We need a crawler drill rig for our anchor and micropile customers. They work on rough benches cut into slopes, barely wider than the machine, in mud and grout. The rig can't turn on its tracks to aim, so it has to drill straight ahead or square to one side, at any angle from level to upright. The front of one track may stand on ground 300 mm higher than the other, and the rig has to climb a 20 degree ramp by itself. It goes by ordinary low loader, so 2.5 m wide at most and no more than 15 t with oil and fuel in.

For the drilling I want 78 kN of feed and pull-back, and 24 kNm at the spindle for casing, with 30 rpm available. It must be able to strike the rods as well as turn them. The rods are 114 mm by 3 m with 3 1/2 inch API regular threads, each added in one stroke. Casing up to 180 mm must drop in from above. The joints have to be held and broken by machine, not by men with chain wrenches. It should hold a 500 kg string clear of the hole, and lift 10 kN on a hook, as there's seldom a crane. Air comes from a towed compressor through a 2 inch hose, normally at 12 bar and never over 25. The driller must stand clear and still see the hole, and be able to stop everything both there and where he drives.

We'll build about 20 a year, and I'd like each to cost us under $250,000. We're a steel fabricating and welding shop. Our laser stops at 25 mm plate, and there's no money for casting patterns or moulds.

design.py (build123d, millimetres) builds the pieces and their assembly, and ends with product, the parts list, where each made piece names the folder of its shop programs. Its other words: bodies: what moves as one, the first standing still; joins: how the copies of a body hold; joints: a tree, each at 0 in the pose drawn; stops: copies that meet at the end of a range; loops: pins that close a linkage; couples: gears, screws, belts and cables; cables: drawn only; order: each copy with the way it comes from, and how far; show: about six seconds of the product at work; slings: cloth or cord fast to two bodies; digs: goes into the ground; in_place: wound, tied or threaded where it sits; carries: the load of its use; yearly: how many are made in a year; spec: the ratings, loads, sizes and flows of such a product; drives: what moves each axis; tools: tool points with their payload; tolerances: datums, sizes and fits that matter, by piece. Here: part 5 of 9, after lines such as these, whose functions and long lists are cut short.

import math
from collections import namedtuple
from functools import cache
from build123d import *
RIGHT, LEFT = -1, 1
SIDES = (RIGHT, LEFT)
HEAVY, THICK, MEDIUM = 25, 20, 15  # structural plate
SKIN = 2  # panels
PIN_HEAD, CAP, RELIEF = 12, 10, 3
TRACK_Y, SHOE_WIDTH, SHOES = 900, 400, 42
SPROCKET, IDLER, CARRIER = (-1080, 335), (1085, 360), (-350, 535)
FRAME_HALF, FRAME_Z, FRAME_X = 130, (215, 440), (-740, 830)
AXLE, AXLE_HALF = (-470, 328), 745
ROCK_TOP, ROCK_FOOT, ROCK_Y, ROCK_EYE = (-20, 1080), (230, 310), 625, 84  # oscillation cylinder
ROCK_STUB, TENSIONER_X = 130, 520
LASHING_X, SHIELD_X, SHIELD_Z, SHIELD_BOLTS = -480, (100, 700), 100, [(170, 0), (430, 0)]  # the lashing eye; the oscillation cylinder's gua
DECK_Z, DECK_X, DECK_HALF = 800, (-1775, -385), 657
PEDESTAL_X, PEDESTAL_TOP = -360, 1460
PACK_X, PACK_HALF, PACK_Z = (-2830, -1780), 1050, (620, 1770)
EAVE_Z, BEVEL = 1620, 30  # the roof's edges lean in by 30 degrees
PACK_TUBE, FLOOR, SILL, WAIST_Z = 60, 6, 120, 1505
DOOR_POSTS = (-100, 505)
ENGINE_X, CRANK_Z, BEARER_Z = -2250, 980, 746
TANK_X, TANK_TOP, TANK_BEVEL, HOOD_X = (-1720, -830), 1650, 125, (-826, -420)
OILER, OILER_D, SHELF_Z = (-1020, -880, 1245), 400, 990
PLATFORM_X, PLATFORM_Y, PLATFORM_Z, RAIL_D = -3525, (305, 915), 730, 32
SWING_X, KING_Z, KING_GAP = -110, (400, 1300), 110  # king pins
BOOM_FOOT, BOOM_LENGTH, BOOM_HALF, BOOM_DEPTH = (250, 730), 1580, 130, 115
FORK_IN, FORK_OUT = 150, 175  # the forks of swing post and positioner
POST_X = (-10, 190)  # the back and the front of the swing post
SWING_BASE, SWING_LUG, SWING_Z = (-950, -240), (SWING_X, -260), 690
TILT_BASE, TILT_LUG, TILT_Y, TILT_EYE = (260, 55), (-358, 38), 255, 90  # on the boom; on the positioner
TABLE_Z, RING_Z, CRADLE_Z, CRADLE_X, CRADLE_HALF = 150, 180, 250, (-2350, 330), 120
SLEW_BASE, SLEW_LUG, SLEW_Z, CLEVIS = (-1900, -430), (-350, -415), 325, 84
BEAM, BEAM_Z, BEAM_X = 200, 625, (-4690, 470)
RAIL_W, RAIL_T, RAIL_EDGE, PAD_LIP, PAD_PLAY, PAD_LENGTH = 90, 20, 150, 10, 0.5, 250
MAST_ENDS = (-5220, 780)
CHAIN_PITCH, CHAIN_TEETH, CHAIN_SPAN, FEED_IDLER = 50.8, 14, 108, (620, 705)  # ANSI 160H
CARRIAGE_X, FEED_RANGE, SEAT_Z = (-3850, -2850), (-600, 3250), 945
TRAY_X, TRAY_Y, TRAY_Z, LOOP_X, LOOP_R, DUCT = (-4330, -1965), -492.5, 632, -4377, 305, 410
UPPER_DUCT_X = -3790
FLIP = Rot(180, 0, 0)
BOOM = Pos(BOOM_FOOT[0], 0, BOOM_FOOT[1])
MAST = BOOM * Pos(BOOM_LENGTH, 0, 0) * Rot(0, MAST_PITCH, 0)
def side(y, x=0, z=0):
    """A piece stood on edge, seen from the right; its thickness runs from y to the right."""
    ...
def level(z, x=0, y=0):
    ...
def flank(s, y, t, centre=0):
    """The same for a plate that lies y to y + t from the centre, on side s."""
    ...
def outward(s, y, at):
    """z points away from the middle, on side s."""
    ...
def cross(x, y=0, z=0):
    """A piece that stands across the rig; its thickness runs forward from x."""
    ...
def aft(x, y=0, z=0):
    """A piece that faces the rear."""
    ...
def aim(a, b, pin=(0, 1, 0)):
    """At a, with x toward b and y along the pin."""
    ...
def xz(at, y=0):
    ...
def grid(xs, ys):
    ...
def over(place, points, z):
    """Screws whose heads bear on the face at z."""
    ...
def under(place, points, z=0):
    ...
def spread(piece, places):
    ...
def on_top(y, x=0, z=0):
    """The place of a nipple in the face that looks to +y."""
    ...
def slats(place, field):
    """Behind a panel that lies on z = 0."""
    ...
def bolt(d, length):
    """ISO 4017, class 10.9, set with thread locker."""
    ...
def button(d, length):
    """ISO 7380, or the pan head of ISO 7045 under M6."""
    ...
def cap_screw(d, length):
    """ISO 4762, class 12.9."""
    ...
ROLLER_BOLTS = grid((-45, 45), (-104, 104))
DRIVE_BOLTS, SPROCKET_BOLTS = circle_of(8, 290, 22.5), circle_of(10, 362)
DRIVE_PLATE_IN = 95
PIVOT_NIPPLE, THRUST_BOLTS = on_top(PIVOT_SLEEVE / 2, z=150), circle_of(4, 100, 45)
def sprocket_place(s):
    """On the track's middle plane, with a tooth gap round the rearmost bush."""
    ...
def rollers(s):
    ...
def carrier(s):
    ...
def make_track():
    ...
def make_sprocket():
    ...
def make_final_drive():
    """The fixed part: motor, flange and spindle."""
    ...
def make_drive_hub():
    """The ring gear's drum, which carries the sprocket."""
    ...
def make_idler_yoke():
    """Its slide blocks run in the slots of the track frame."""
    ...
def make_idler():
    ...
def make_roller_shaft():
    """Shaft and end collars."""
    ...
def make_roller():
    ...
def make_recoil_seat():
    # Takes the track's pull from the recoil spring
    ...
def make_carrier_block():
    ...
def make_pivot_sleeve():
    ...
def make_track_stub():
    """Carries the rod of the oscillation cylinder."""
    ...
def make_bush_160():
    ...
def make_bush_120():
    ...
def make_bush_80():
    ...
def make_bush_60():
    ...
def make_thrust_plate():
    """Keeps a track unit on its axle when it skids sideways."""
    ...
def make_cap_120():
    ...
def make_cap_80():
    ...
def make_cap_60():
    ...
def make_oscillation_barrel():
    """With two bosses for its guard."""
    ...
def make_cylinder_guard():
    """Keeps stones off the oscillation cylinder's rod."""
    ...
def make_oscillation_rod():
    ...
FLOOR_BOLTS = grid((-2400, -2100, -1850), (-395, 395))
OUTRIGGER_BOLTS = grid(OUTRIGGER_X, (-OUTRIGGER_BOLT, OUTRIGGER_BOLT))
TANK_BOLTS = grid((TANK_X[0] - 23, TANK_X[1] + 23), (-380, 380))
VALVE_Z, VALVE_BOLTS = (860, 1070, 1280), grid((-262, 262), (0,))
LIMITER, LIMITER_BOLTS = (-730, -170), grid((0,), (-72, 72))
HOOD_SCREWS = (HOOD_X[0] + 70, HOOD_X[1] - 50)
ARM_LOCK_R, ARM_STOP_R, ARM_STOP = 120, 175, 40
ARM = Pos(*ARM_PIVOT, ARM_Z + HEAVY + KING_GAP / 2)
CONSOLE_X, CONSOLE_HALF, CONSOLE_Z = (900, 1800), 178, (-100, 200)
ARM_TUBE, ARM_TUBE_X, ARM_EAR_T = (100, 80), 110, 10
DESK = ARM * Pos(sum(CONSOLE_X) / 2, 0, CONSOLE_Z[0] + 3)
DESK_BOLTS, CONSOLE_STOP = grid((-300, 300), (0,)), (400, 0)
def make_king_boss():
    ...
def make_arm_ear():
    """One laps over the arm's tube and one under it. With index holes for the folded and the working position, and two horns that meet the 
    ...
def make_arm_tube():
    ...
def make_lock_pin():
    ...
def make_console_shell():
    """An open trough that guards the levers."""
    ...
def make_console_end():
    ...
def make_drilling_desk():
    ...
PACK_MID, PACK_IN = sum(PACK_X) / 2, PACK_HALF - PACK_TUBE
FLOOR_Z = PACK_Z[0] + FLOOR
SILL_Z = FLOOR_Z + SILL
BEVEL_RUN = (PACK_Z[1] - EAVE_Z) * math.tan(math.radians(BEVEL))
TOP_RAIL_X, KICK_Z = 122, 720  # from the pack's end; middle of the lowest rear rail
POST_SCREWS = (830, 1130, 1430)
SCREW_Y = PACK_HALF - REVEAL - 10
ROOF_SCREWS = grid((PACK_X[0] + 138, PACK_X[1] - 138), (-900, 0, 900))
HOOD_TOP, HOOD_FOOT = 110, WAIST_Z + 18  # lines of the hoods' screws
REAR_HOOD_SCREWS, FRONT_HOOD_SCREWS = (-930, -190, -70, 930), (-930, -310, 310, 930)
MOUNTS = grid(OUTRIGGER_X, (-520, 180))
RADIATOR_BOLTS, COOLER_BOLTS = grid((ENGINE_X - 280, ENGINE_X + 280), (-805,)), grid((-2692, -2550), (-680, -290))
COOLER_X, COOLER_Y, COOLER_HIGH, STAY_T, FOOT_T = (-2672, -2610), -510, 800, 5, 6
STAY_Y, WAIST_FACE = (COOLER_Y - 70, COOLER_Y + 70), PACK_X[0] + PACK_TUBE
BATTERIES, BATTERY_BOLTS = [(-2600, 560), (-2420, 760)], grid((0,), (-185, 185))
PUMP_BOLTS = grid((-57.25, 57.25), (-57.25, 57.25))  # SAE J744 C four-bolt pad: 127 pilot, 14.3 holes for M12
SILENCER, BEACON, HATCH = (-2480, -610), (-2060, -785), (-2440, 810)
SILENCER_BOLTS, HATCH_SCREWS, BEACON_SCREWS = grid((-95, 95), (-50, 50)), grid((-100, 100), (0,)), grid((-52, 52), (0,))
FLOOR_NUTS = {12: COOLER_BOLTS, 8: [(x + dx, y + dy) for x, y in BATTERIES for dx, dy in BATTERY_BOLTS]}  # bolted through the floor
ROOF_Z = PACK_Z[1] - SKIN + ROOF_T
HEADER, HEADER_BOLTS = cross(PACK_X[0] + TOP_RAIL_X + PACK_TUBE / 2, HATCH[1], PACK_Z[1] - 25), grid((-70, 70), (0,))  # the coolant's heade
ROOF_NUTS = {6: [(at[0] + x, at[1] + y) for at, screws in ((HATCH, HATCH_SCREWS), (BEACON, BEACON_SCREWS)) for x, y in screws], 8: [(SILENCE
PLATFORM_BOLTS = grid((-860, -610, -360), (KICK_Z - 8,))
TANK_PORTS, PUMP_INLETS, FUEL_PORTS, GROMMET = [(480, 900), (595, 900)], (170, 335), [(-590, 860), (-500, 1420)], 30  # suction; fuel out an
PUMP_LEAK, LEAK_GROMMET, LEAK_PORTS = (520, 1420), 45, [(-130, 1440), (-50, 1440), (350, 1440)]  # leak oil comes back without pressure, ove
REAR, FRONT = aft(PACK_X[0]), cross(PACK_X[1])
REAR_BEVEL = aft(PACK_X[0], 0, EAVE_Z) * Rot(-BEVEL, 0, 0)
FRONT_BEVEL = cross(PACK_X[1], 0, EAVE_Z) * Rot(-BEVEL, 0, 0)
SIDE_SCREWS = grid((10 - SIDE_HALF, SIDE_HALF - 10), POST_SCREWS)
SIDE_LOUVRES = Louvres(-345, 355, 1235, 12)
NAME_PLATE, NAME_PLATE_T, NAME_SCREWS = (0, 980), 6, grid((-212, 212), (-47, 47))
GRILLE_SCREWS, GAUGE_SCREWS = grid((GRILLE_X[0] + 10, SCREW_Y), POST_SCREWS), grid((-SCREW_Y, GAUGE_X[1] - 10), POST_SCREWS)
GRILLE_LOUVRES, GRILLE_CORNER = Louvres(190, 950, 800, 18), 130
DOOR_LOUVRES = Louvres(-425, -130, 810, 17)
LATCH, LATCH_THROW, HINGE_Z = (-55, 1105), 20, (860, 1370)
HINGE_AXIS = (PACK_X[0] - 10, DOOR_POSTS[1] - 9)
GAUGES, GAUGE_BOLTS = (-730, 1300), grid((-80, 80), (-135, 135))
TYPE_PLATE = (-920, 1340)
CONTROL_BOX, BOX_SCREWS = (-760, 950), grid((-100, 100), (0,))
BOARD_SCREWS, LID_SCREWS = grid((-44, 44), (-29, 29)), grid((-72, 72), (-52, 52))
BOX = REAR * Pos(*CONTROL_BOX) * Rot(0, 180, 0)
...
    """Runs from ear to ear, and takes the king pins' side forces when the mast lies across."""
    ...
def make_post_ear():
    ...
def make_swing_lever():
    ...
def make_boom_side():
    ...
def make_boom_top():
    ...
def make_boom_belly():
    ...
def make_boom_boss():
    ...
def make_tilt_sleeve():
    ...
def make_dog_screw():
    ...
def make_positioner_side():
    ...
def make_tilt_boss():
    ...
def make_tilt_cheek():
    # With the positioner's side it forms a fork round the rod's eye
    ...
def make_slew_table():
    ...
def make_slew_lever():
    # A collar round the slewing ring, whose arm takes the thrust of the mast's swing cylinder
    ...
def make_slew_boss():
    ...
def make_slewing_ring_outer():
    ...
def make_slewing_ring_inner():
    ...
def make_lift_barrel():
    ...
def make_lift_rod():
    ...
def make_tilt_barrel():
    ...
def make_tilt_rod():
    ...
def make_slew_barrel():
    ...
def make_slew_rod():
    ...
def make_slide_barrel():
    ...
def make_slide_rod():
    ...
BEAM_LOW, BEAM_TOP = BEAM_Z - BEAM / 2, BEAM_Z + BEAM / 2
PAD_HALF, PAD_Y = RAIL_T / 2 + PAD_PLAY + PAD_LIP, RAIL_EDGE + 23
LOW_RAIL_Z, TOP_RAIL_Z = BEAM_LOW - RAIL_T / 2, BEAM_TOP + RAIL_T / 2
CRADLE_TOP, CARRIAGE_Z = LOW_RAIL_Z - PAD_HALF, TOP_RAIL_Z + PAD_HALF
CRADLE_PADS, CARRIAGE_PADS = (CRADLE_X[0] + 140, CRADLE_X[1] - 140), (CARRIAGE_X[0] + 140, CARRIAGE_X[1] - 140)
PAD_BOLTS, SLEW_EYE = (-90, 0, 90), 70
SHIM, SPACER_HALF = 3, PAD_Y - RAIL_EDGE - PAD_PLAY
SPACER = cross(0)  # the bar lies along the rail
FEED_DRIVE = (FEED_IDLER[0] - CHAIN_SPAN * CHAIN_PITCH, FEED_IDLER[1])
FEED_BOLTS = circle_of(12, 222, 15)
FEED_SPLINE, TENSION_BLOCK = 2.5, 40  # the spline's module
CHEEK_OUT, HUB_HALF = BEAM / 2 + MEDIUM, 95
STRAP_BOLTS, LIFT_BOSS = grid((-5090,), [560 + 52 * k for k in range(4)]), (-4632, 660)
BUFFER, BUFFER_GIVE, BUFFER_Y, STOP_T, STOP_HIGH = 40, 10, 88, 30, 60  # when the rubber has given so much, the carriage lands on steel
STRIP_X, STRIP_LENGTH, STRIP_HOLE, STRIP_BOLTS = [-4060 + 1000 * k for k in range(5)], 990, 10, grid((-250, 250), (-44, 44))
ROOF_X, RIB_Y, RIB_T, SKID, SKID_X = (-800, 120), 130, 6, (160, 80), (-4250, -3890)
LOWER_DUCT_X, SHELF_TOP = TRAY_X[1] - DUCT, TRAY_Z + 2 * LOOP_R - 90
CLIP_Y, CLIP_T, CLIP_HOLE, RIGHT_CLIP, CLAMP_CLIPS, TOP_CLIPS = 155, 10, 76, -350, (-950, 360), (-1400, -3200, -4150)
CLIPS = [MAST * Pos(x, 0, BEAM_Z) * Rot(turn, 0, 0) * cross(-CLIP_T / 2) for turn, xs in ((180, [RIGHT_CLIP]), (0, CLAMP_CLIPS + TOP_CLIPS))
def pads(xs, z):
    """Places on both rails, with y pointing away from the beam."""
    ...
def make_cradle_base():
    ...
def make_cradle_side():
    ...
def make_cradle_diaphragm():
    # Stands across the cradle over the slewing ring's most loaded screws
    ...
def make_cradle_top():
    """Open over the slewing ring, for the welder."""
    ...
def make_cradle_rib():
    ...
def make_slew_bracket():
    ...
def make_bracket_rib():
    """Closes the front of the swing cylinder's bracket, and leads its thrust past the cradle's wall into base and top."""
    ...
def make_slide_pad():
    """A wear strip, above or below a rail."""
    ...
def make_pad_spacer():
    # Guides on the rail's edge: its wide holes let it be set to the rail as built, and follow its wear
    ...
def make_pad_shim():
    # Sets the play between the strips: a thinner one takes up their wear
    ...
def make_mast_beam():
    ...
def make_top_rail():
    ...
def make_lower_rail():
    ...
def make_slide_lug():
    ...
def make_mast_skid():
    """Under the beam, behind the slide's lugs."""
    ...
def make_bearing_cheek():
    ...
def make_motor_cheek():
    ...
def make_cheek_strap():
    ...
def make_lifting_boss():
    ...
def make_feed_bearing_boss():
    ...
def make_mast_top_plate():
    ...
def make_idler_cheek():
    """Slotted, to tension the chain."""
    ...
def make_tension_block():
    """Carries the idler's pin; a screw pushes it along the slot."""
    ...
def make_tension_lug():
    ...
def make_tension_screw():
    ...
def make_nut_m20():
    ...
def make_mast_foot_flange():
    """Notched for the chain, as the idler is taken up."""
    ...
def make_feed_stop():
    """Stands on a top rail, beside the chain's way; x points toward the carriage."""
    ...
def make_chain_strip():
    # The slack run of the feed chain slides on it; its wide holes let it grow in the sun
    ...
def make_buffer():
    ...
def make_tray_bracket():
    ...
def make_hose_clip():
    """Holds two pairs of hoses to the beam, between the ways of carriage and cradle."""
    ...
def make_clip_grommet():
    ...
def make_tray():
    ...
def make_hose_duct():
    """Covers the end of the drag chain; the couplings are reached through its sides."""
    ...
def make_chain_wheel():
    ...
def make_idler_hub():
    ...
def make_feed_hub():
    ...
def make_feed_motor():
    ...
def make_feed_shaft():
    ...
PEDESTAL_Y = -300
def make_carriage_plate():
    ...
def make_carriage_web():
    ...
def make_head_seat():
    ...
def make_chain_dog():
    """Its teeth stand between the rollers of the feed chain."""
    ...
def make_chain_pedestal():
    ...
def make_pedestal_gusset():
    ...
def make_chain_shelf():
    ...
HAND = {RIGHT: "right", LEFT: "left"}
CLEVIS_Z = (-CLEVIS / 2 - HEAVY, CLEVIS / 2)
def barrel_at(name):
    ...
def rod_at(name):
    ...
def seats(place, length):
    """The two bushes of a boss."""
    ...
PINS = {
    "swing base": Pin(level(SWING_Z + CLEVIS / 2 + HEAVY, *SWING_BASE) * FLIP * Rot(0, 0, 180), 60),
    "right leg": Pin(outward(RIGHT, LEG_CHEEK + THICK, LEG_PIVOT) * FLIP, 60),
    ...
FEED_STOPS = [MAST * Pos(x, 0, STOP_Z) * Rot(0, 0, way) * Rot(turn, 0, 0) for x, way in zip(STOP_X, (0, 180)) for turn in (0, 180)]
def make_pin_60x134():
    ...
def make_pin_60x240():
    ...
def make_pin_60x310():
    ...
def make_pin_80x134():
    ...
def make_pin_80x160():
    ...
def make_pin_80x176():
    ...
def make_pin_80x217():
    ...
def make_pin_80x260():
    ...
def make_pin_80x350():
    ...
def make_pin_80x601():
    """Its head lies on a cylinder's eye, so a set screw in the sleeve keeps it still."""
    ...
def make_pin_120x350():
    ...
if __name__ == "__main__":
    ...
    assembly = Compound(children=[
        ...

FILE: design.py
        cross(TENSIONER_X - 30 - HEAVY, LEFT * TRACK_Y) * make_recoil_seat(),  # Recoil seat-2
        *spread(make_carrier_block(), [aim(xz((CARRIER[0], 477.5), LEFT * TRACK_Y + y), xz(CARRIER, LEFT * TRACK_Y + y)) for y in (-104, 104)]),  # Carrier block
        outward(LEFT, TRACK_Y - 150, AXLE) * Rot(0, 0, 180) * make_pivot_sleeve(),  # Pivot sleeve-2
        outward(LEFT, ROCK_Y + ROCK_EYE / 2 + 0.5, ROCK_FOOT) * FLIP * make_track_stub(),  # Track stub-2
        *spread(make_bush_160(), seats(outward(LEFT, TRACK_Y - 150, AXLE), 300)),  # Bush 160
        Pos(*xz(IDLER, LEFT * TRACK_Y)) * make_idler_yoke(),  # Idler yoke-2
        outward(LEFT, TRACK_Y, IDLER) * make_idler(),  # Idler-2
        *spread(bolt(16, 40), [Pos(0, LEFT * TRACK_Y) * outward(t, FRAME_HALF, (TENSIONER_X, IDLER[1])) for t in SIDES]),  # Bolt M16x40
        *spread(make_roller_shaft(), [*rollers(LEFT), carrier(LEFT)]),  # Roller shaft
        *spread(make_roller(), [*rollers(LEFT), carrier(LEFT)]),  # Roller
        *spread(bolt(12, 45), [place for roller in (*rollers(LEFT), carrier(LEFT)) for place in under(roller, ROLLER_BOLTS)]),  # Bolt M12x45
        outward(LEFT, TRACK_Y, SPROCKET) * make_final_drive(),  # Final drive-2
        sprocket_place(LEFT) * make_drive_hub(),  # Drive hub-2
        sprocket_place(LEFT) * level(-17.5) * make_sprocket(),  # Sprocket-2
        *spread(bolt(16, 60), over(sprocket_place(LEFT), SPROCKET_BOLTS, 17.5)),  # Bolt M16x60
        *spread(bolt(16, 45), under(outward(LEFT, TRACK_Y, SPROCKET), DRIVE_BOLTS, -DRIVE_PLATE_IN - HEAVY)),  # Bolt M16x45
        side(LEFT * TRACK_Y) * make_track(),  # Track-2
        barrel_at("left oscillation") * make_oscillation_barrel(),  # Oscillation barrel-2
        rod_at("left oscillation") * make_oscillation_rod(),  # Oscillation rod-2
        barrel_at("left oscillation") * make_cylinder_guard(),  # Cylinder guard-2
        *spread(bolt(8, 20), over(barrel_at("left oscillation"), SHIELD_BOLTS, SHIELD_Z)),  # Bolt M8x20
        outward(LEFT, ROCK_Y - ROCK_EYE / 2 - 0.5, ROCK_FOOT) * FLIP * make_cap_80(),  # Cap 80-5
        outward(LEFT, ROCK_Y - ROCK_EYE / 2 - 0.5, ROCK_FOOT) * FLIP * level(CAP) * bolt(16, 35),  # Bolt M16x35-12
        outward(LEFT, AXLE_HALF + 310, AXLE) * make_thrust_plate(),  # Thrust plate-2
        *spread(bolt(20, 60), over(outward(LEFT, AXLE_HALF + 310, AXLE), THRUST_BOLTS, HEAVY)),  # Bolt M20x60
        outward(LEFT, ROCK_Y + ROCK_EYE / 2 + 0.5, ROCK_TOP) * make_cap_80(),  # Cap 80-6
        outward(LEFT, ROCK_Y + ROCK_EYE / 2 + 0.5, ROCK_TOP) * level(CAP) * bolt(16, 35),  # Bolt M16x35-13
        level(PACK_Z[0]) * Rot(0, 0, -90) * make_pack_floor(),  # Pack floor-1
        *spread(make_pack_sill(), [pack_ends(s)[0] * level(FLOOR_Z + SILL / 2) * Rot(0, 90, 0) for s in SIDES]),  # Pack sill
        *spread(make_engine_mount_seat(), [side(y + 60, x, (FLOOR_Z + BEARER_Z) / 2) for x, y in MOUNTS + RADIATOR_BOLTS]),  # Engine mount seat
        *spread(make_pack_post(), [end * level(SILL_Z, PACK_TUBE / 2) for s in SIDES for end in pack_ends(s)]),  # Pack post

        *spread(make_pack_knee(), [end * level(EAVE_Z) * Rot(0, BEVEL, 0) * Pos(PACK_TUBE / 2, 0) for s in SIDES for end in pack_ends(s)]),  # Pack knee
        *spread(make_pack_ridge(), [pack_ends(s)[0] * level(PACK_Z[1] - PACK_TUBE / 2, BEVEL_RUN) * Rot(0, 90, 0) for s in SIDES]),  # Pack ridge
        side(PACK_IN, PACK_X[0] + PACK_TUBE / 2, KICK_Z) * make_kick_rail(),  # Kick rail-1
        side(PACK_IN, PACK_X[0] + PACK_TUBE / 2, WAIST_Z) * make_rear_waist_rail(),  # Rear waist rail-1
        side(PACK_IN, PACK_X[1] - PACK_TUBE / 2, WAIST_Z) * make_front_waist_rail(),  # Front waist rail-1
        side(PACK_IN, PACK_X[0] + TOP_RAIL_X, PACK_Z[1] - SKIN - PACK_TUBE / 2) * make_rear_roof_rail(),  # Rear roof rail-1
        side(PACK_IN, PACK_X[1] - TOP_RAIL_X, PACK_Z[1] - SKIN - PACK_TUBE / 2) * make_front_roof_rail(),  # Front roof rail-1
        level(KICK_Z + PACK_TUBE / 2, PACK_X[0] + PACK_TUBE / 2, DOOR_POSTS[0]) * make_door_post(),  # Door post-1
        level(KICK_Z + PACK_TUBE / 2, PACK_X[0] + PACK_TUBE / 2, DOOR_POSTS[1]) * make_hinge_post(),  # Hinge post-1
        *spread(make_hinge_pin(), [Pos(*HINGE_AXIS, z) for z in HINGE_Z]),  # Hinge pin
        *spread(make_hinge_socket(), [Pos(*HINGE_AXIS, z) for z in HINGE_Z]),  # Hinge socket
        REAR * make_door(),  # Door-1
        *spread(make_door_slat(), slats(REAR, DOOR_LOUVRES)),  # Door slat
        *spread(make_lock_nut_m12(), under(Location(), FLOOR_NUTS[12], PACK_Z[0])),  # Lock nut M12
        *spread(make_lock_nut_m8(), under(Location(), FLOOR_NUTS[8], PACK_Z[0])),  # Lock nut M8
        *spread(make_rivet_nut_m8(), over(cross(WAIST_FACE), grid(STAY_Y, (WAIST_Z,)), 0) + over(HEADER, HEADER_BOLTS, 0)),  # Rivet nut M8
        *spread(make_rivet_nut_m6(), over(FRONT, grid((-SCREW_Y, SCREW_Y), POST_SCREWS) + grid(FRONT_HOOD_SCREWS, (HOOD_FOOT,)), 0)),  # Rivet nut M6
        *spread(make_rivet_nut_m6(), over(REAR, GAUGE_SCREWS + GRILLE_SCREWS + [(-y, HOOD_FOOT) for y in REAR_HOOD_SCREWS], 0)),  # Rivet nut M6
        *spread(make_rivet_nut_m6(), [place for s in SIDES for place in over(Pos(PACK_MID, s * PACK_HALF) * Rot(0, 0, 90 + 90 * s) * side(0), SIDE_SCREWS, 0)]),  # Rivet nut M6
        *spread(make_rivet_nut_m6(), over(Location(), grid((PACK_X[1] - HOOD_TOP,), FRONT_HOOD_SCREWS) + grid((PACK_X[0] + HOOD_TOP,), REAR_HOOD_SCREWS) + ROOF_SCREWS, PACK_Z[1] - SKIN)),  # Rivet nut M6
        *spread(bolt(16, 25), over(Location(), FLOOR_BOLTS, FLOOR_Z)),  # Bolt M16x25
        *spread(bolt(12, 25), over(Location(), OUTRIGGER_BOLTS, FLOOR_Z)),  # Bolt M12x25
        REAR * Pos(*LATCH, SKIN) * make_door_latch(),  # Door latch-1
        *spread(button(6, 10), under(REAR * Pos(*LATCH), grid((0,), (-50, 50)))),  # Screw M6x10
        REAR * Pos(*LATCH, SKIN) * make_latch_bolt(),  # Latch bolt-1
        *spread(make_battery(), over(Location(), BATTERIES, FLOOR_Z)),  # Battery
        *spread(bolt(8, 25), [place for at in BATTERIES for place in over(Pos(*at), BATTERY_BOLTS, FLOOR_Z + FOOT_T)]),  # Bolt M8x25
        level(FLOOR_Z + 215, BATTERIES[0][0] + 35, BATTERIES[0][1] - 125) * make_battery_switch(),  # Battery switch-1
        level(FLOOR_Z + 215, BATTERIES[1][0] + 35, BATTERIES[1][1] + 125) * make_battery_fuse(),  # Battery fuse-1
        *spread(make_engine_mount(), over(Location(), MOUNTS, BEARER_Z)),  # Engine mount
        Pos(ENGINE_X, 0, CRANK_Z) * make_engine(),  # Engine-1
        outward(LEFT, 330, (ENGINE_X, CRANK_Z)) * Rot(0, 0, 180) * make_pumps(),  # Pumps-1
        *spread(bolt(12, 50), over(outward(LEFT, 330, (ENGINE_X, CRANK_Z)), PUMP_BOLTS, 22)),  # Bolt M12x50
        *spread(bolt(12, 35), over(Location(), MOUNTS, BEARER_Z + 70)),  # Bolt M12x35
        Pos(ENGINE_X, 0, BEARER_Z) * make_radiator(),  # Radiator-1
        *spread(bolt(12, 20), over(Location(), RADIATOR_BOLTS, BEARER_Z + 8)),  # Bolt M12x20
        level(FLOOR_Z) * make_oil_cooler(),  # Oil cooler-1
        *spread(bolt(12, 30), over(Location(), COOLER_BOLTS, FLOOR_Z + FOOT_T)),  # Bolt M12x30
        Rot(0, 0, -90) * make_cooler_stay(),  # Cooler stay-1
        *spread(bolt(8, 20), over(Location(), grid((sum(COOLER_X) / 2,), STAY_Y), FLOOR_Z + COOLER_HIGH + STAY_T) + over(cross(WAIST_FACE), grid(STAY_Y, (WAIST_Z,)), STAY_T)),  # Bolt M8x20
        HEADER * make_header_tank(),  # Header tank-1
        *spread(bolt(8, 20), over(HEADER, HEADER_BOLTS, 6)),  # Bolt M8x20
        FRONT * make_front_panel(),  # Front panel-1
        *spread(make_grommet(), over(FRONT, FUEL_PORTS, 0)),  # Grommet
        FRONT * Pos(*PUMP_LEAK) * make_leak_grommet(),  # Leak grommet-1
        *spread(button(6, 16), over(FRONT, grid((-SCREW_Y, SCREW_Y), POST_SCREWS), SKIN)),  # Screw M6x16
        FRONT_BEVEL * make_front_hood(),  # Front hood-1
        *spread(make_front_hood_slat(), slats(FRONT_BEVEL, FRONT_LOUVRES)),  # Front hood slat
        FRONT_BEVEL * Pos(*RETURN_WAY) * make_hose_grommet(),  # Hose grommet-1
        *spread(button(6, 16), over(FRONT, grid(FRONT_HOOD_SCREWS, (HOOD_FOOT,)), SKIN) + over(Location(), grid((PACK_X[1] - HOOD_TOP,), FRONT_HOOD_SCREWS), PACK_Z[1])),  # Screw M6x16
        REAR_BEVEL * make_rear_right_hood(),  # Rear right hood-1
        *spread(make_right_hood_slat(), slats(REAR_BEVEL, REAR_RIGHT_LOUVRES)),  # Right hood slat
        REAR_BEVEL * make_rear_left_hood(),  # Rear left hood-1
        *spread(make_left_hood_slat(), slats(REAR_BEVEL, REAR_LEFT_LOUVRES)),  # Left hood slat
        REAR_BEVEL * Pos(*LEVERS, SKIN) * make_travel_levers(),  # Travel levers-1
        *spread(button(6, 10), under(REAR_BEVEL * Pos(*LEVERS), LEVER_SCREWS)),  # Screw M6x10
        REAR_BEVEL * Pos(*STOP_BUTTON, SKIN) * make_stop_button(),  # Stop button-1
        REAR_BEVEL * Pos(*STOP_BUTTON, -8) * make_button_nut(),  # Button nut-1
        *spread(button(6, 16), over(REAR, [(-y, HOOD_FOOT) for y in REAR_HOOD_SCREWS], SKIN) + over(Location(), grid((PACK_X[0] + HOOD_TOP,), REAR_HOOD_SCREWS), PACK_Z[1])),  # Screw M6x16
        REAR * make_gauge_panel(),  # Gauge panel-1
        REAR * Pos(*TYPE_PLATE, SKIN) * make_type_plate(),  # Type plate-1
        REAR * Pos(*GAUGES, SKIN) * make_instruments(),  # Instruments-1
        *spread(button(6, 10), under(REAR * Pos(*GAUGES), GAUGE_BOLTS)),  # Screw M6x10
        BOX * make_control_box(),  # Control box-1
        *spread(button(6, 10), over(REAR * Pos(*CONTROL_BOX), BOX_SCREWS, SKIN)),  # Screw M6x10
        BOX * level(12) * make_stop_relay_board(),  # Stop relay board-1
        *spread(button(3, 8), over(BOX, BOARD_SCREWS, 13.6)),  # Screw M3x8
        BOX * level(57) * make_control_box_lid(),  # Control box lid-1
        *spread(button(4, 12), over(BOX, LID_SCREWS, 60)),  # Screw M4x12
        REAR * make_cooler_grille(),  # Cooler grille-1
        *spread(make_grille_slat(), slats(REAR, GRILLE_LOUVRES)),  # Grille slat
        *spread(button(6, 16), over(REAR, GAUGE_SCREWS + GRILLE_SCREWS, SKIN)),  # Screw M6x16
        SIDE_PANELS[RIGHT] * make_side_panel(),  # Side panel-1
        *spread(make_side_slat(), slats(SIDE_PANELS[RIGHT], SIDE_LOUVRES)),  # Side slat
        *spread(make_radiator_duct(), [Pos(*xz(CORE_AT, -PACK_HALF)) * Rot(0, 0, 90) * Rot(turn, 0, 0) for turn in (0, 180)]),  # Radiator duct
        SIDE_PANELS[RIGHT] * level(SKIN, *NAME_PLATE) * make_name_plate(),  # Name plate-1
        *spread(button(6, 16), over(SIDE_PANELS[RIGHT] * Pos(*NAME_PLATE), NAME_SCREWS, SKIN + NAME_PLATE_T)),  # Screw M6x16
        *spread(make_nut_m6(), under(SIDE_PANELS[RIGHT] * Pos(*NAME_PLATE), NAME_SCREWS)),  # Nut M6
        *spread(button(6, 16), over(SIDE_PANELS[RIGHT], SIDE_SCREWS, SKIN)),  # Screw M6x16
        SIDE_PANELS[LEFT] * make_side_panel(),  # Side panel-2
        *spread(make_side_slat(), slats(SIDE_PANELS[LEFT], SIDE_LOUVRES)),  # Side slat
        SIDE_PANELS[LEFT] * level(SKIN, *NAME_PLATE) * make_name_plate(),  # Name plate-2
        *spread(button(6, 16), over(SIDE_PANELS[LEFT] * Pos(*NAME_PLATE), NAME_SCREWS, SKIN + NAME_PLATE_T)),  # Screw M6x16
        *spread(make_nut_m6(), under(SIDE_PANELS[LEFT] * Pos(*NAME_PLATE), NAME_SCREWS)),  # Nut M6
        *spread(button(6, 16), over(SIDE_PANELS[LEFT], SIDE_SCREWS, SKIN)),  # Screw M6x16
        level(PACK_Z[1] - SKIN) * make_roof(),  # Roof-1
        *spread(make_rivet_nut_m6(), over(Location(), ROOF_NUTS[6], ROOF_Z)),  # Rivet nut M6
        *spread(make_rivet_nut_m8(), over(Location(), ROOF_NUTS[8], ROOF_Z)),  # Rivet nut M8
        *spread(button(6, 20), over(Location(), ROOF_SCREWS, ROOF_Z)),  # Screw M6x20
        level(ROOF_Z, *HATCH) * make_roof_hatch(),  # Roof hatch-1
        level(ROOF_Z, *BEACON) * make_beacon(),  # Beacon-1
        *spread(button(6, 20), over(Pos(*HATCH), HATCH_SCREWS, ROOF_Z + 8) + over(Pos(*BEACON), BEACON_SCREWS, ROOF_Z + 6)),  # Screw M6x20
        level(ROOF_Z, *SILENCER) * make_silencer(),  # Silencer-1
        *spread(bolt(8, 20), over(Pos(*SILENCER), SILENCER_BOLTS, ROOF_Z + 6)),  # Bolt M8x20
        Location() * make_platform_grating(),  # Platform grating-1
        REAR * make_platform_flange(),  # Platform flange-1
        aft(PLATFORM_X) * make_platform_nosing(),  # Platform nosing-1
        Pos(0, RAIL_Y[0]) * make_rail_hoop(),  # Rail hoop-1
        Pos(RAIL_X[0], 0) * make_back_rail(),  # Back rail-1
        *spread(make_side_rung(), [cross(RAIL_X[0] + RAIL_D / 2, RAIL_Y[0], z) for z in (1040, 1510)]),  # Side rung
        *spread(make_back_rung(), [side(RAIL_Y[1] - RAIL_D / 2, RAIL_X[0], z) for z in (990, 1545)]),  # Back rung
        *spread(bolt(12, 30), over(REAR, PLATFORM_BOLTS, 12)),  # Bolt M12x30
        *spread(make_valve_bank(), [aft(PEDESTAL_X - HEAVY, 0, z) for z in VALVE_Z]),  # Valve bank
        *spread(bolt(12, 35), [place for z in VALVE_Z for place in over(aft(PEDESTAL_X - HEAVY, 0, z), VALVE_BOLTS, 15)]),  # Bolt M12x35
        level(FLUSH_VALVE[2] - THICK) * make_valve_bracket(),  # Valve bracket-1
        Pos(*FLUSH_VALVE) * make_flushing_valve(),  # Flushing valve-1
        *spread(bolt(12, 35), under(Pos(*FLUSH_VALVE), FLUSH_BOLTS, -THICK)),  # Bolt M12x35
        level(DECK_Z, *LIMITER) * make_stability_limiter(),  # Stability limiter-1
        *spread(bolt(8, 20), over(Pos(*LIMITER), LIMITER_BOLTS, DECK_Z + 6)),  # Bolt M8x20
        level(DECK_Z) * make_tank_floor(),  # Tank floor-1
        side(DIVIDER_Y) * make_tank_divider(),  # Tank divider-1
        Location() * make_tank_shell(),  # Tank shell-1
        cross(TANK_X[0]) * make_tank_back(),  # Tank back-1
        cross(TANK_X[1] - TANK_WALL) * make_tank_front(),  # Tank front-1
        cross(TANK_X[1] - TANK_WALL) * make_fuel_tank_front(),  # Fuel tank front-1
        *spread(make_fuel_port(), [aft(TANK_X[0], *at) for at in FUEL_PORTS]),  # Fuel port
        *spread(make_tank_port(), [aft(TANK_X[0], *at) for at in TANK_PORTS]),  # Tank port
        *spread(make_leak_port(), [aft(TANK_X[0], *PUMP_LEAK), *(cross(TANK_X[1], *at) for at in LEAK_PORTS)]),  # Leak port
        *spread(make_suction_cock(), [aft(COCK_X, *at) for at in TANK_PORTS]),  # Suction cock
        aft(COCK_X, *FUEL_PORTS[0]) * make_fuel_cock(),  # Fuel cock-1
        *spread(make_filler(), over(Location(), FILLERS, TANK_TOP)),  # Filler
        level(TANK_TOP, *FILTER) * make_filter_ring(),  # Filter ring-1
        *spread(make_clean_out_frame(), over(Location(), CLEAN_OUTS, TANK_TOP)),  # Clean out frame
        *spread(make_clean_out_gasket(), over(Location(), CLEAN_OUTS, TANK_TOP + THICK)),  # Clean out gasket
        *spread(make_clean_out_lid(), over(Location(), CLEAN_OUTS, TANK_TOP + THICK + GASKET)),  # Clean out lid
        *spread(bolt(10, 25), [place for at in CLEAN_OUTS for place in over(Pos(*at), LID_BOLTS, TANK_TOP + THICK + GASKET + LID)]),  # Bolt M10x25
        *spread(make_drain_plug(), [outward(s, DECK_HALF, DRAIN) for s in SIDES]),  # Drain plug
        outward(LEFT, DECK_HALF, SIGHT_GLASS) * make_sight_glass(),  # Sight glass-1
        level(TANK_TOP, REST_X) * make_rest_foot(),  # Rest foot-1
        *spread(make_rest_post(), [level(TANK_TOP + 8, REST_X, s * REST_Y) for s in SIDES]),  # Rest post
        *spread(make_rest_seat(), [level(REST_Z, REST_X) * Rot(0, 0, 90 - 90 * s) * cross(0) for s in SIDES]),  # Rest seat
        *spread(make_rest_pad(), [level(REST_Z + REST_FLOOR, REST_X) * Rot(0, 0, 90 - 90 * s) for s in SIDES]),  # Rest pad
        level(SHELF_Z - 12) * make_oiler_shelf(),  # Oiler shelf-1
        *spread(make_shelf_gusset(), [cross(OILER[0] + x) for x in (-70, 62)]),  # Shelf gusset
        level(TANK_TOP + MEDIUM, *FILTER) * make_return_filter(),  # Return filter-1
        *spread(bolt(10, 20), over(Pos(*FILTER), FILTER_BOLTS, TANK_TOP + MEDIUM + 8)),  # Bolt M10x20
        OILER_AT * level(-OILER_SHELL / 2) * make_oiler_shell(),  # Oiler shell-1
        *spread(make_oiler_dish(), seats(OILER_AT * level(-OILER_SHELL / 2), OILER_SHELL)),  # Oiler dish
        *spread(make_oiler_nozzle(), seats(OILER_AT * level(-OILER_SHELL / 2 - OILER_DISH), OILER_SHELL + 2 * OILER_DISH)),  # Oiler nozzle
        Pos(*OILER) * level(OILER_D / 2, NECK_AT) * make_oiler_cap(),  # Oiler cap-1
        Pos(*OILER) * level(OILER_D / 2, RELIEF_AT) * make_relief_valve(),  # Relief valve-1
        Pos(*OILER) * cross(EYE_AT) * make_oiler_eye(),  # Oiler eye-1
        OILER_AT * Rot(0, 0, PLATE_BELOW - 90 - VESSEL_PLATE[1] / 2) * make_vessel_plate(),  # Vessel plate-1
        *spread(make_oiler_saddle(), [Pos(*OILER) * cross(x) for x in (-78, 70)]),  # Oiler saddle
        level(SHELF_Z) * make_oiler_foot(),  # Oiler foot-1
        OILER_AT * make_oiler_tube(),  # Oiler tube-1
        Pos(*OILER) * level(OILER_D / 2, NEEDLE_AT) * make_oil_needle(),  # Oil needle-1
        OILER_AT * FLIP * level(OILER_END) * make_hose_tail(),  # Hose tail-1
        OILER_AT * level(OILER_END) * make_air_valve(),  # Air valve-1
        *spread(bolt(12, 25), under(Location(), SHELF_BOLTS, SHELF_Z - 12)),  # Bolt M12x25
        *spread(bolt(12, 25), over(Location(), TANK_BOLTS, TANK_FLOOR)),  # Bolt M12x25
        Location() * make_valve_hood(),  # Valve hood-1
        cross(HOOD_X[1]) * make_valve_hood_front(),  # Valve hood front-1
        *spread(button(6, 12), [outward(s, DECK_HALF + 3, (x, DECK_Z - THICK / 2)) for s in SIDES for x in HOOD_SCREWS]),  # Screw M6x12
        *spread(make_rivet_nut_m6(), [outward(s, DECK_HALF + 3, at) for s in SIDES for at in VALVE_DOOR_SCREWS]),  # Rivet nut M6
        *spread(make_valve_door_frame(), [flank(s, DECK_HALF + 3, 4) for s in SIDES]),  # Valve door frame
        *spread(make_valve_door(), [flank(s, DECK_HALF + 7, SKIN) for s in SIDES]),  # Valve door
        *spread(make_door_catch(), [outward(s, DECK_HALF + 7, CATCH) * Rot(0, 0, 90 + 90 * s) for s in SIDES]),  # Door catch
        *spread(make_bow_handle(), [outward(s, DECK_HALF + 7 + SKIN, HANDLE) for s in SIDES]),  # Bow handle
        *spread(button(6, 8), [place for s in SIDES for place in under(outward(s, DECK_HALF + 7, HANDLE), HANDLE_SCREWS)]),  # Screw M6x8
        *spread(button(6, 20), [outward(s, DECK_HALF + 7 + SKIN, at) for s in SIDES for at in VALVE_DOOR_SCREWS]),  # Screw M6x20
        *spread(make_arm_ear(), [ARM * level(z) for z in (-ARM_TUBE[1] / 2 - ARM_EAR_T, ARM_TUBE[1] / 2)]),  # Arm ear
        ARM * level(-50) * make_king_boss(),  # King boss-1
        ARM * cross(ARM_TUBE_X) * make_arm_tube(),  # Arm tube-1
        ARM * cross(CONSOLE_X[0] - 8) * make_console_end(),  # Console end-1
        ARM * make_console_shell(),  # Console shell-1
        ARM * cross(CONSOLE_X[1]) * make_console_end(),  # Console end-2
        *spread(make_bush_80(), seats(ARM * level(-50), 100)),  # Bush 80
        DESK * make_drilling_desk(),  # Drilling desk-1
        *spread(bolt(10, 20), under(DESK, DESK_BOLTS, -3)),  # Bolt M10x20
        PINS["arm"].at * make_pin_80x160(),  # Pin 80x160-1
        PINS["arm"].at * level(KING_GAP + 2 * HEAVY) * make_cap_80(),  # Cap 80-7
        PINS["arm"].at * level(KING_GAP + 2 * HEAVY) * level(CAP) * bolt(16, 35),  # Bolt M16x35-14
        ARM * level(KING_GAP / 2 + HEAVY, 0, -ARM_LOCK_R) * make_lock_pin(),  # Lock pin-1
        level(EAR_Z[0]) * make_post_ear(),  # Post ear-1
        level(KING_Z[0] + HEAVY + 5, SWING_X) * make_king_boss(),  # King boss-2
        *spread(make_post_side(), [flank(s, FORK_IN, HEAVY) for s in SIDES]),  # Post side
        cross(POST_X[0]) * make_post_back(),  # Post back-1
        level(EAR_Z[1]) * make_post_ear(),  # Post ear-2
        level(KING_Z[1] + HEAVY + 5, SWING_X) * make_king_boss(),  # King boss-3
        *spread(make_swing_lever(), [level(SWING_Z + z) for z in CLEVIS_Z]),  # Swing lever

        *spread(make_bush_80(), [place for z in KING_Z for place in seats(level(z + HEAVY + 5, SWING_X), 100)]),  # Bush 80
        barrel_at("boom lift") * make_lift_barrel(),  # Lift barrel-1
        rod_at("boom lift") * make_lift_rod(),  # Lift rod-1
        PINS["lift base"].at * make_pin_80x350(),  # Pin 80x350-1
        PINS["lift base"].at * level(2 * FORK_OUT) * make_cap_80(),  # Cap 80-8
        PINS["lift base"].at * level(2 * FORK_OUT) * level(CAP) * bolt(16, 35),  # Bolt M16x35-15
        PINS["lower king"].at * make_pin_80x160(),  # Pin 80x160-2
        PINS["lower king"].at * level(KING_GAP + 2 * HEAVY) * make_cap_80(),  # Cap 80-9
        PINS["lower king"].at * level(KING_GAP + 2 * HEAVY) * level(CAP) * bolt(16, 35),  # Bolt M16x35-16
        PINS["upper king"].at * make_pin_80x160(),  # Pin 80x160-3
        PINS["upper king"].at * level(KING_GAP + 2 * HEAVY) * make_cap_80(),  # Cap 80-10
        PINS["upper king"].at * level(KING_GAP + 2 * HEAVY) * level(CAP) * bolt(16, 35),  # Bolt M16x35-17
        PINS["swing lug"].at * make_pin_60x134(),  # Pin 60x134-2
        PINS["swing lug"].at * level(CLEVIS + 2 * HEAVY) * make_cap_60(),  # Cap 60-8
        PINS["swing lug"].at * level(CLEVIS + 2 * HEAVY) * level(CAP) * bolt(16, 35),  # Bolt M16x35-18
        BOOM * flank(RIGHT, BOOM_HALF - THICK, THICK) * make_boom_side(),  # Boom side-1
        BOOM * level(BOOM_DEPTH - MEDIUM) * make_boom_top(),  # Boom top-1
        BOOM * level(-BOOM_DEPTH) * make_boom_belly(),  # Boom belly-1
        BOOM * flank(LEFT, BOOM_HALF - THICK, THICK) * make_boom_side(),  # Boom side-2
        *spread(make_boom_boss(), BOOM_BOSSES),  # Boom boss
        BOOM * side(TILT_INNER, *TILT_BASE) * make_tilt_sleeve(),  # Tilt sleeve-1
        *spread(make_bush_120(), [place for boss in BOOM_BOSSES for place in seats(boss, 2 * FORK_IN - 10)]),  # Bush 120
        PINS["boom foot"].at * make_pin_120x350(),  # Pin 120x350-1
        PINS["boom foot"].at * level(2 * FORK_OUT) * make_cap_120(),  # Cap 120-1
        PINS["boom foot"].at * level(2 * FORK_OUT) * level(CAP) * bolt(16, 35),  # Bolt M16x35-19
        PINS["lift lug"].at * make_pin_80x260(),  # Pin 80x260-1
        PINS["lift lug"].at * level(2 * BOOM_HALF) * make_cap_80(),  # Cap 80-11
        PINS["lift lug"].at * level(2 * BOOM_HALF) * level(CAP) * bolt(16, 35),  # Bolt M16x35-20
        MAST * level(TABLE_Z) * make_slew_table(),  # Slew table-1
        *spread(make_positioner_side(), [MAST * flank(s, FORK_IN, HEAVY) for s in SIDES]),  # Positioner side
        *spread(make_tilt_boss(), [MAST * outward(s, FORK_OUT, TILT_LUG) for s in SIDES]),  # Tilt boss
        *spread(make_tilt_cheek(), [MAST * flank(s, TILT_OUTER, HEAVY) for s in SIDES]),  # Tilt cheek
        MAST * level(RING_Z) * make_slew_lever(),  # Slew lever-1
        MAST * level(TABLE_Z, *SLEW_LUG) * make_slew_boss(),  # Slew boss-1
        MAST * level(RING_Z) * make_slewing_ring_outer(),  # Slewing ring outer-1
        MAST * level(RING_Z) * make_slewing_ring_inner(),  # Slewing ring inner-1
        *spread(bolt(16, 60), under(MAST, RING_OUTER_BOLTS, TABLE_Z)),  # Bolt M16x60
        MAST * level(CRADLE_Z) * make_cradle_base(),  # Cradle base-1
        *spread(make_cradle_side(), [MAST * flank(s, CRADLE_HALF - THICK, THICK) for s in SIDES]),  # Cradle side
        *spread(make_cradle_diaphragm(), [MAST * cross(x) for x in (-200, 200 - THICK)]),  # Cradle diaphragm
        MAST * level(CRADLE_TOP - HEAVY) * make_cradle_top(),  # Cradle top-1
        *spread(make_cradle_rib(), [MAST * Pos(CRADLE_X[0] + x, 0) * Rot(0, 0, turn) * cross(-MEDIUM / 2) for x in (18, 270) for turn in (0, 180)]),  # Cradle rib
        *spread(make_slew_bracket(), [MAST * level(SLEW_Z + z) for z in CLEVIS_Z]),  # Slew bracket
        MAST * cross(SLEW_BASE[0] + SLEW_EYE) * make_bracket_rib(),  # Bracket rib-1
        barrel_at("mast swing") * make_slew_barrel(),  # Slew barrel-1
        rod_at("mast swing") * make_slew_rod(),  # Slew rod-1
        PINS["slew base"].at * make_pin_80x134(),  # Pin 80x134-1
        PINS["slew base"].at * level(CLEVIS + 2 * HEAVY) * make_cap_80(),  # Cap 80-12
        PINS["slew base"].at * level(CLEVIS + 2 * HEAVY) * level(CAP) * bolt(16, 35),  # Bolt M16x35-21
        *spread(cap_screw(20, 60), under(MAST, RING_INNER_BOLTS, RING_Z + 34)),  # Screw M20x60
        PINS["slew lug"].at * make_pin_80x217(),  # Pin 80x217-1
        PINS["slew lug"].at * level(SLEW_BOSS_TOP + CLEVIS - TABLE_Z) * make_cap_80(),  # Cap 80-13
        PINS["slew lug"].at * level(SLEW_BOSS_TOP + CLEVIS - TABLE_Z) * level(CAP) * bolt(16, 35),  # Bolt M16x35-22
        barrel_at("mast slide") * make_slide_barrel(),  # Slide barrel-1
        rod_at("mast slide") * make_slide_rod(),  # Slide rod-1
        PINS["slide base"].at * make_pin_60x240(),  # Pin 60x240-1
        PINS["slide base"].at * level(2 * CRADLE_HALF) * make_cap_60(),  # Cap 60-9
        PINS["slide base"].at * level(2 * CRADLE_HALF) * level(CAP) * bolt(16, 35),  # Bolt M16x35-23
        PINS["tilt"].at * make_pin_120x350(),  # Pin 120x350-2
        PINS["tilt"].at * level(2 * FORK_OUT) * make_cap_120(),  # Cap 120-2
        PINS["tilt"].at * level(2 * FORK_OUT) * level(CAP) * bolt(16, 35),  # Bolt M16x35-24
        barrel_at("right tilt") * make_tilt_barrel(),  # Tilt barrel-1
        rod_at("right tilt") * make_tilt_rod(),  # Tilt rod-1
        barrel_at("left tilt") * make_tilt_barrel(),  # Tilt barrel-2
        rod_at("left tilt") * make_tilt_rod(),  # Tilt rod-2
        BOOM * side(TILT_INNER + TILT_EYE + 1, *TILT_BASE) * make_pin_80x601(),  # Pin 80x601-1
        BOOM * side(TILT_INNER, *TILT_BASE) * on_top(40 - DOG[1], z=TILT_INNER) * make_dog_screw(),  # Dog screw-1
        BOOM * side(TILT_INNER + TILT_EYE + 1, *TILT_BASE) * level(2 * TILT_Y + TILT_EYE + 1) * make_cap_80(),  # Cap 80-14
        BOOM * side(TILT_INNER + TILT_EYE + 1, *TILT_BASE) * level(2 * TILT_Y + TILT_EYE + 1) * level(CAP) * bolt(16, 35),  # Bolt M16x35-25
        *spread(make_pin_80x176(), [PINS[f"{HAND[s]} tilt lug"].at for s in SIDES]),  # Pin 80x176
        *spread(make_cap_80(), [MAST * outward(s, TILT_OUTER + HEAVY, TILT_LUG) for s in SIDES]),  # Cap 80
        *spread(bolt(16, 35), [MAST * outward(s, TILT_OUTER + HEAVY + CAP, TILT_LUG) for s in SIDES]),  # Bolt M16x35
        MAST * cross(BEAM_X[0], 0, BEAM_Z) * make_mast_beam(),  # Mast beam-1
        *spread(make_top_rail(), [MAST * cross(0, s * (RAIL_EDGE - RAIL_W / 2), TOP_RAIL_Z) for s in SIDES]),  # Top rail
        *spread(make_lower_rail(), [MAST * cross(0, s * (RAIL_EDGE - RAIL_W / 2), LOW_RAIL_Z) for s in SIDES]),  # Lower rail
        *spread(make_slide_lug(), [MAST * flank(s, CLEVIS / 2, HEAVY) for s in SIDES]),  # Slide lug
        MAST * cross(SKID_X[0], 0, BEAM_LOW - SKID[1] / 2) * make_mast_skid(),  # Mast skid-1
        MAST * flank(RIGHT, BEAM / 2, MEDIUM) * make_bearing_cheek(),  # Bearing cheek-1
        MAST * flank(LEFT, BEAM / 2, MEDIUM) * make_motor_cheek(),  # Motor cheek-1
        MAST * outward(RIGHT, BEAM / 2, FEED_DRIVE) * make_feed_bearing_boss(),  # Feed bearing boss-1
        *spread(make_lifting_boss(), [MAST * outward(s, CHEEK_OUT, LIFT_BOSS) for s in SIDES]),  # Lifting boss
        MAST * cross(MAST_ENDS[0] - THICK) * make_mast_top_plate(),  # Mast top plate-1
        *spread(make_idler_cheek(), [MAST * flank(s, BEAM / 2, MEDIUM) for s in SIDES]),  # Idler cheek
        *spread(make_tension_lug(), [MAST * Pos(FEED_IDLER[0] - 105, 0, FEED_IDLER[1]) * Rot(turn, 0, 0) * cross(0, CHEEK_OUT + TENSION_BLOCK / 2) for turn in (0, 180)]),  # Tension lug
        MAST * cross(MAST_ENDS[1]) * make_mast_foot_flange(),  # Mast foot flange-1
        *spread(make_feed_stop(), FEED_STOPS),  # Feed stop
        *spread(make_tray_bracket(), [MAST * cross(TRAY_X[0] + 35 + 377 * k) for k in range(7)]),  # Tray bracket
        *spread(make_hose_clip(), CLIPS),  # Hose clip
        *spread(make_clip_grommet(), [place * Pos(CLIP_Y, 0) for place in CLIPS]),  # Clip grommet
        MAST * Pos(0, TRAY_Y, TRAY_Z) * make_tray(),  # Tray-1
        MAST * Pos(LOWER_DUCT_X, TRAY_Y, TRAY_Z) * make_hose_duct(),  # Hose duct-1
        *spread(make_cheek_strap(), [MAST * flank(s, CHEEK_OUT, 12) for s in SIDES]),  # Cheek strap
        *spread(bolt(12, 25), [MAST * outward(s, CHEEK_OUT + 12, at) for s in SIDES for at in STRAP_BOLTS]),  # Bolt M12x25
        *spread(make_buffer(), [place * cross(0, BUFFER_Y) for place in FEED_STOPS]),  # Buffer
        *spread(make_chain_strip(), [MAST * level(BEAM_TOP, x) for x in STRIP_X]),  # Chain strip
        *spread(bolt(8, 30), [place for x in STRIP_X for place in over(MAST * Pos(x, 0), STRIP_BOLTS, BEAM_TOP + RAIL_T)]),  # Bolt M8x30
        MAST * outward(RIGHT, BEAM / 2, FEED_DRIVE) * FLIP * make_bush_60(),  # Bush 60-5
        MAST * side(HUB_HALF, *FEED_DRIVE) * make_feed_hub(),  # Feed hub-1
        MAST * side(HEAVY / 2, *FEED_DRIVE) * Rot(0, 0, 90) * make_chain_wheel(),  # Chain wheel-1
        MAST * outward(LEFT, CHEEK_OUT, FEED_DRIVE) * make_feed_motor(),  # Feed motor-1
        MAST * outward(LEFT, CHEEK_OUT, FEED_DRIVE) * make_feed_shaft(),  # Feed shaft-1
        *spread(bolt(12, 30), over(MAST * outward(LEFT, CHEEK_OUT, FEED_DRIVE), FEED_BOLTS, 18)),  # Bolt M12x30
        MAST * side(HUB_HALF, *FEED_IDLER) * make_idler_hub(),  # Idler hub-1
        MAST * side(HEAVY / 2, *FEED_IDLER) * Rot(0, 0, 90) * make_chain_wheel(),  # Chain wheel-2
        *spread(make_bush_60(), seats(MAST * side(HUB_HALF, *FEED_IDLER), 2 * HUB_HALF)),  # Bush 60
        *spread(make_tension_block(), [MAST * outward(s, CHEEK_OUT, FEED_IDLER) for s in SIDES]),  # Tension block
        PINS["feed idler"].at * make_pin_60x310(),  # Pin 60x310-1
        PINS["feed idler"].at * level(2 * (CHEEK_OUT + TENSION_BLOCK)) * make_cap_60(),  # Cap 60-10
        PINS["feed idler"].at * level(2 * (CHEEK_OUT + TENSION_BLOCK)) * level(CAP) * bolt(16, 35),  # Bolt M16x35-28
        *spread(make_tension_screw(), [MAST * aft(FEED_IDLER[0] - 50, s * (CHEEK_OUT + TENSION_BLOCK / 2), FEED_IDLER[1]) for s in SIDES]),  # Tension screw
        *spread(make_nut_m20(), [MAST * aft(FEED_IDLER[0] - 105, s * (CHEEK_OUT + TENSION_BLOCK / 2), FEED_IDLER[1]) for s in SIDES]),  # Nut M20
        *spread(make_slide_pad(), pads(CARRIAGE_PADS, TOP_RAIL_Z + PAD_HALF - PAD_LIP) + pads(CARRIAGE_PADS, TOP_RAIL_Z - PAD_HALF)),  # Slide pad
        *spread(make_pad_spacer(), [place * SPACER for place in pads(CARRIAGE_PADS, TOP_RAIL_Z + SHIM / 2)]),  # Pad spacer
        *spread(make_pad_shim(), pads(CARRIAGE_PADS, TOP_RAIL_Z - PAD_HALF + PAD_LIP)),  # Pad shim
        MAST * level(CARRIAGE_Z) * make_carriage_plate(),  # Carriage plate-1
        MAST * side(HEAVY / 2) * make_chain_dog(),  # Chain dog-1
        *spread(make_carriage_web(), [MAST * flank(s, 120, THICK) for s in SIDES]),  # Carriage web
        MAST * level(SEAT_Z) * make_head_seat(),  # Head seat-1
        MAST * side(PEDESTAL_Y + 42) * make_chain_pedestal(),  # Chain pedestal-1
        *spread(make_pedestal_gusset(), [MAST * cross(CARRIAGE_X[0] + x) for x in (45, 255)]),  # Pedestal gusset
        MAST * level(SHELF_TOP - 12) * make_chain_shelf(),  # Chain shelf-1
        MAST * Pos(UPPER_DUCT_X, TRAY_Y, SHELF_TOP) * make_hose_duct(),  # Hose duct-2
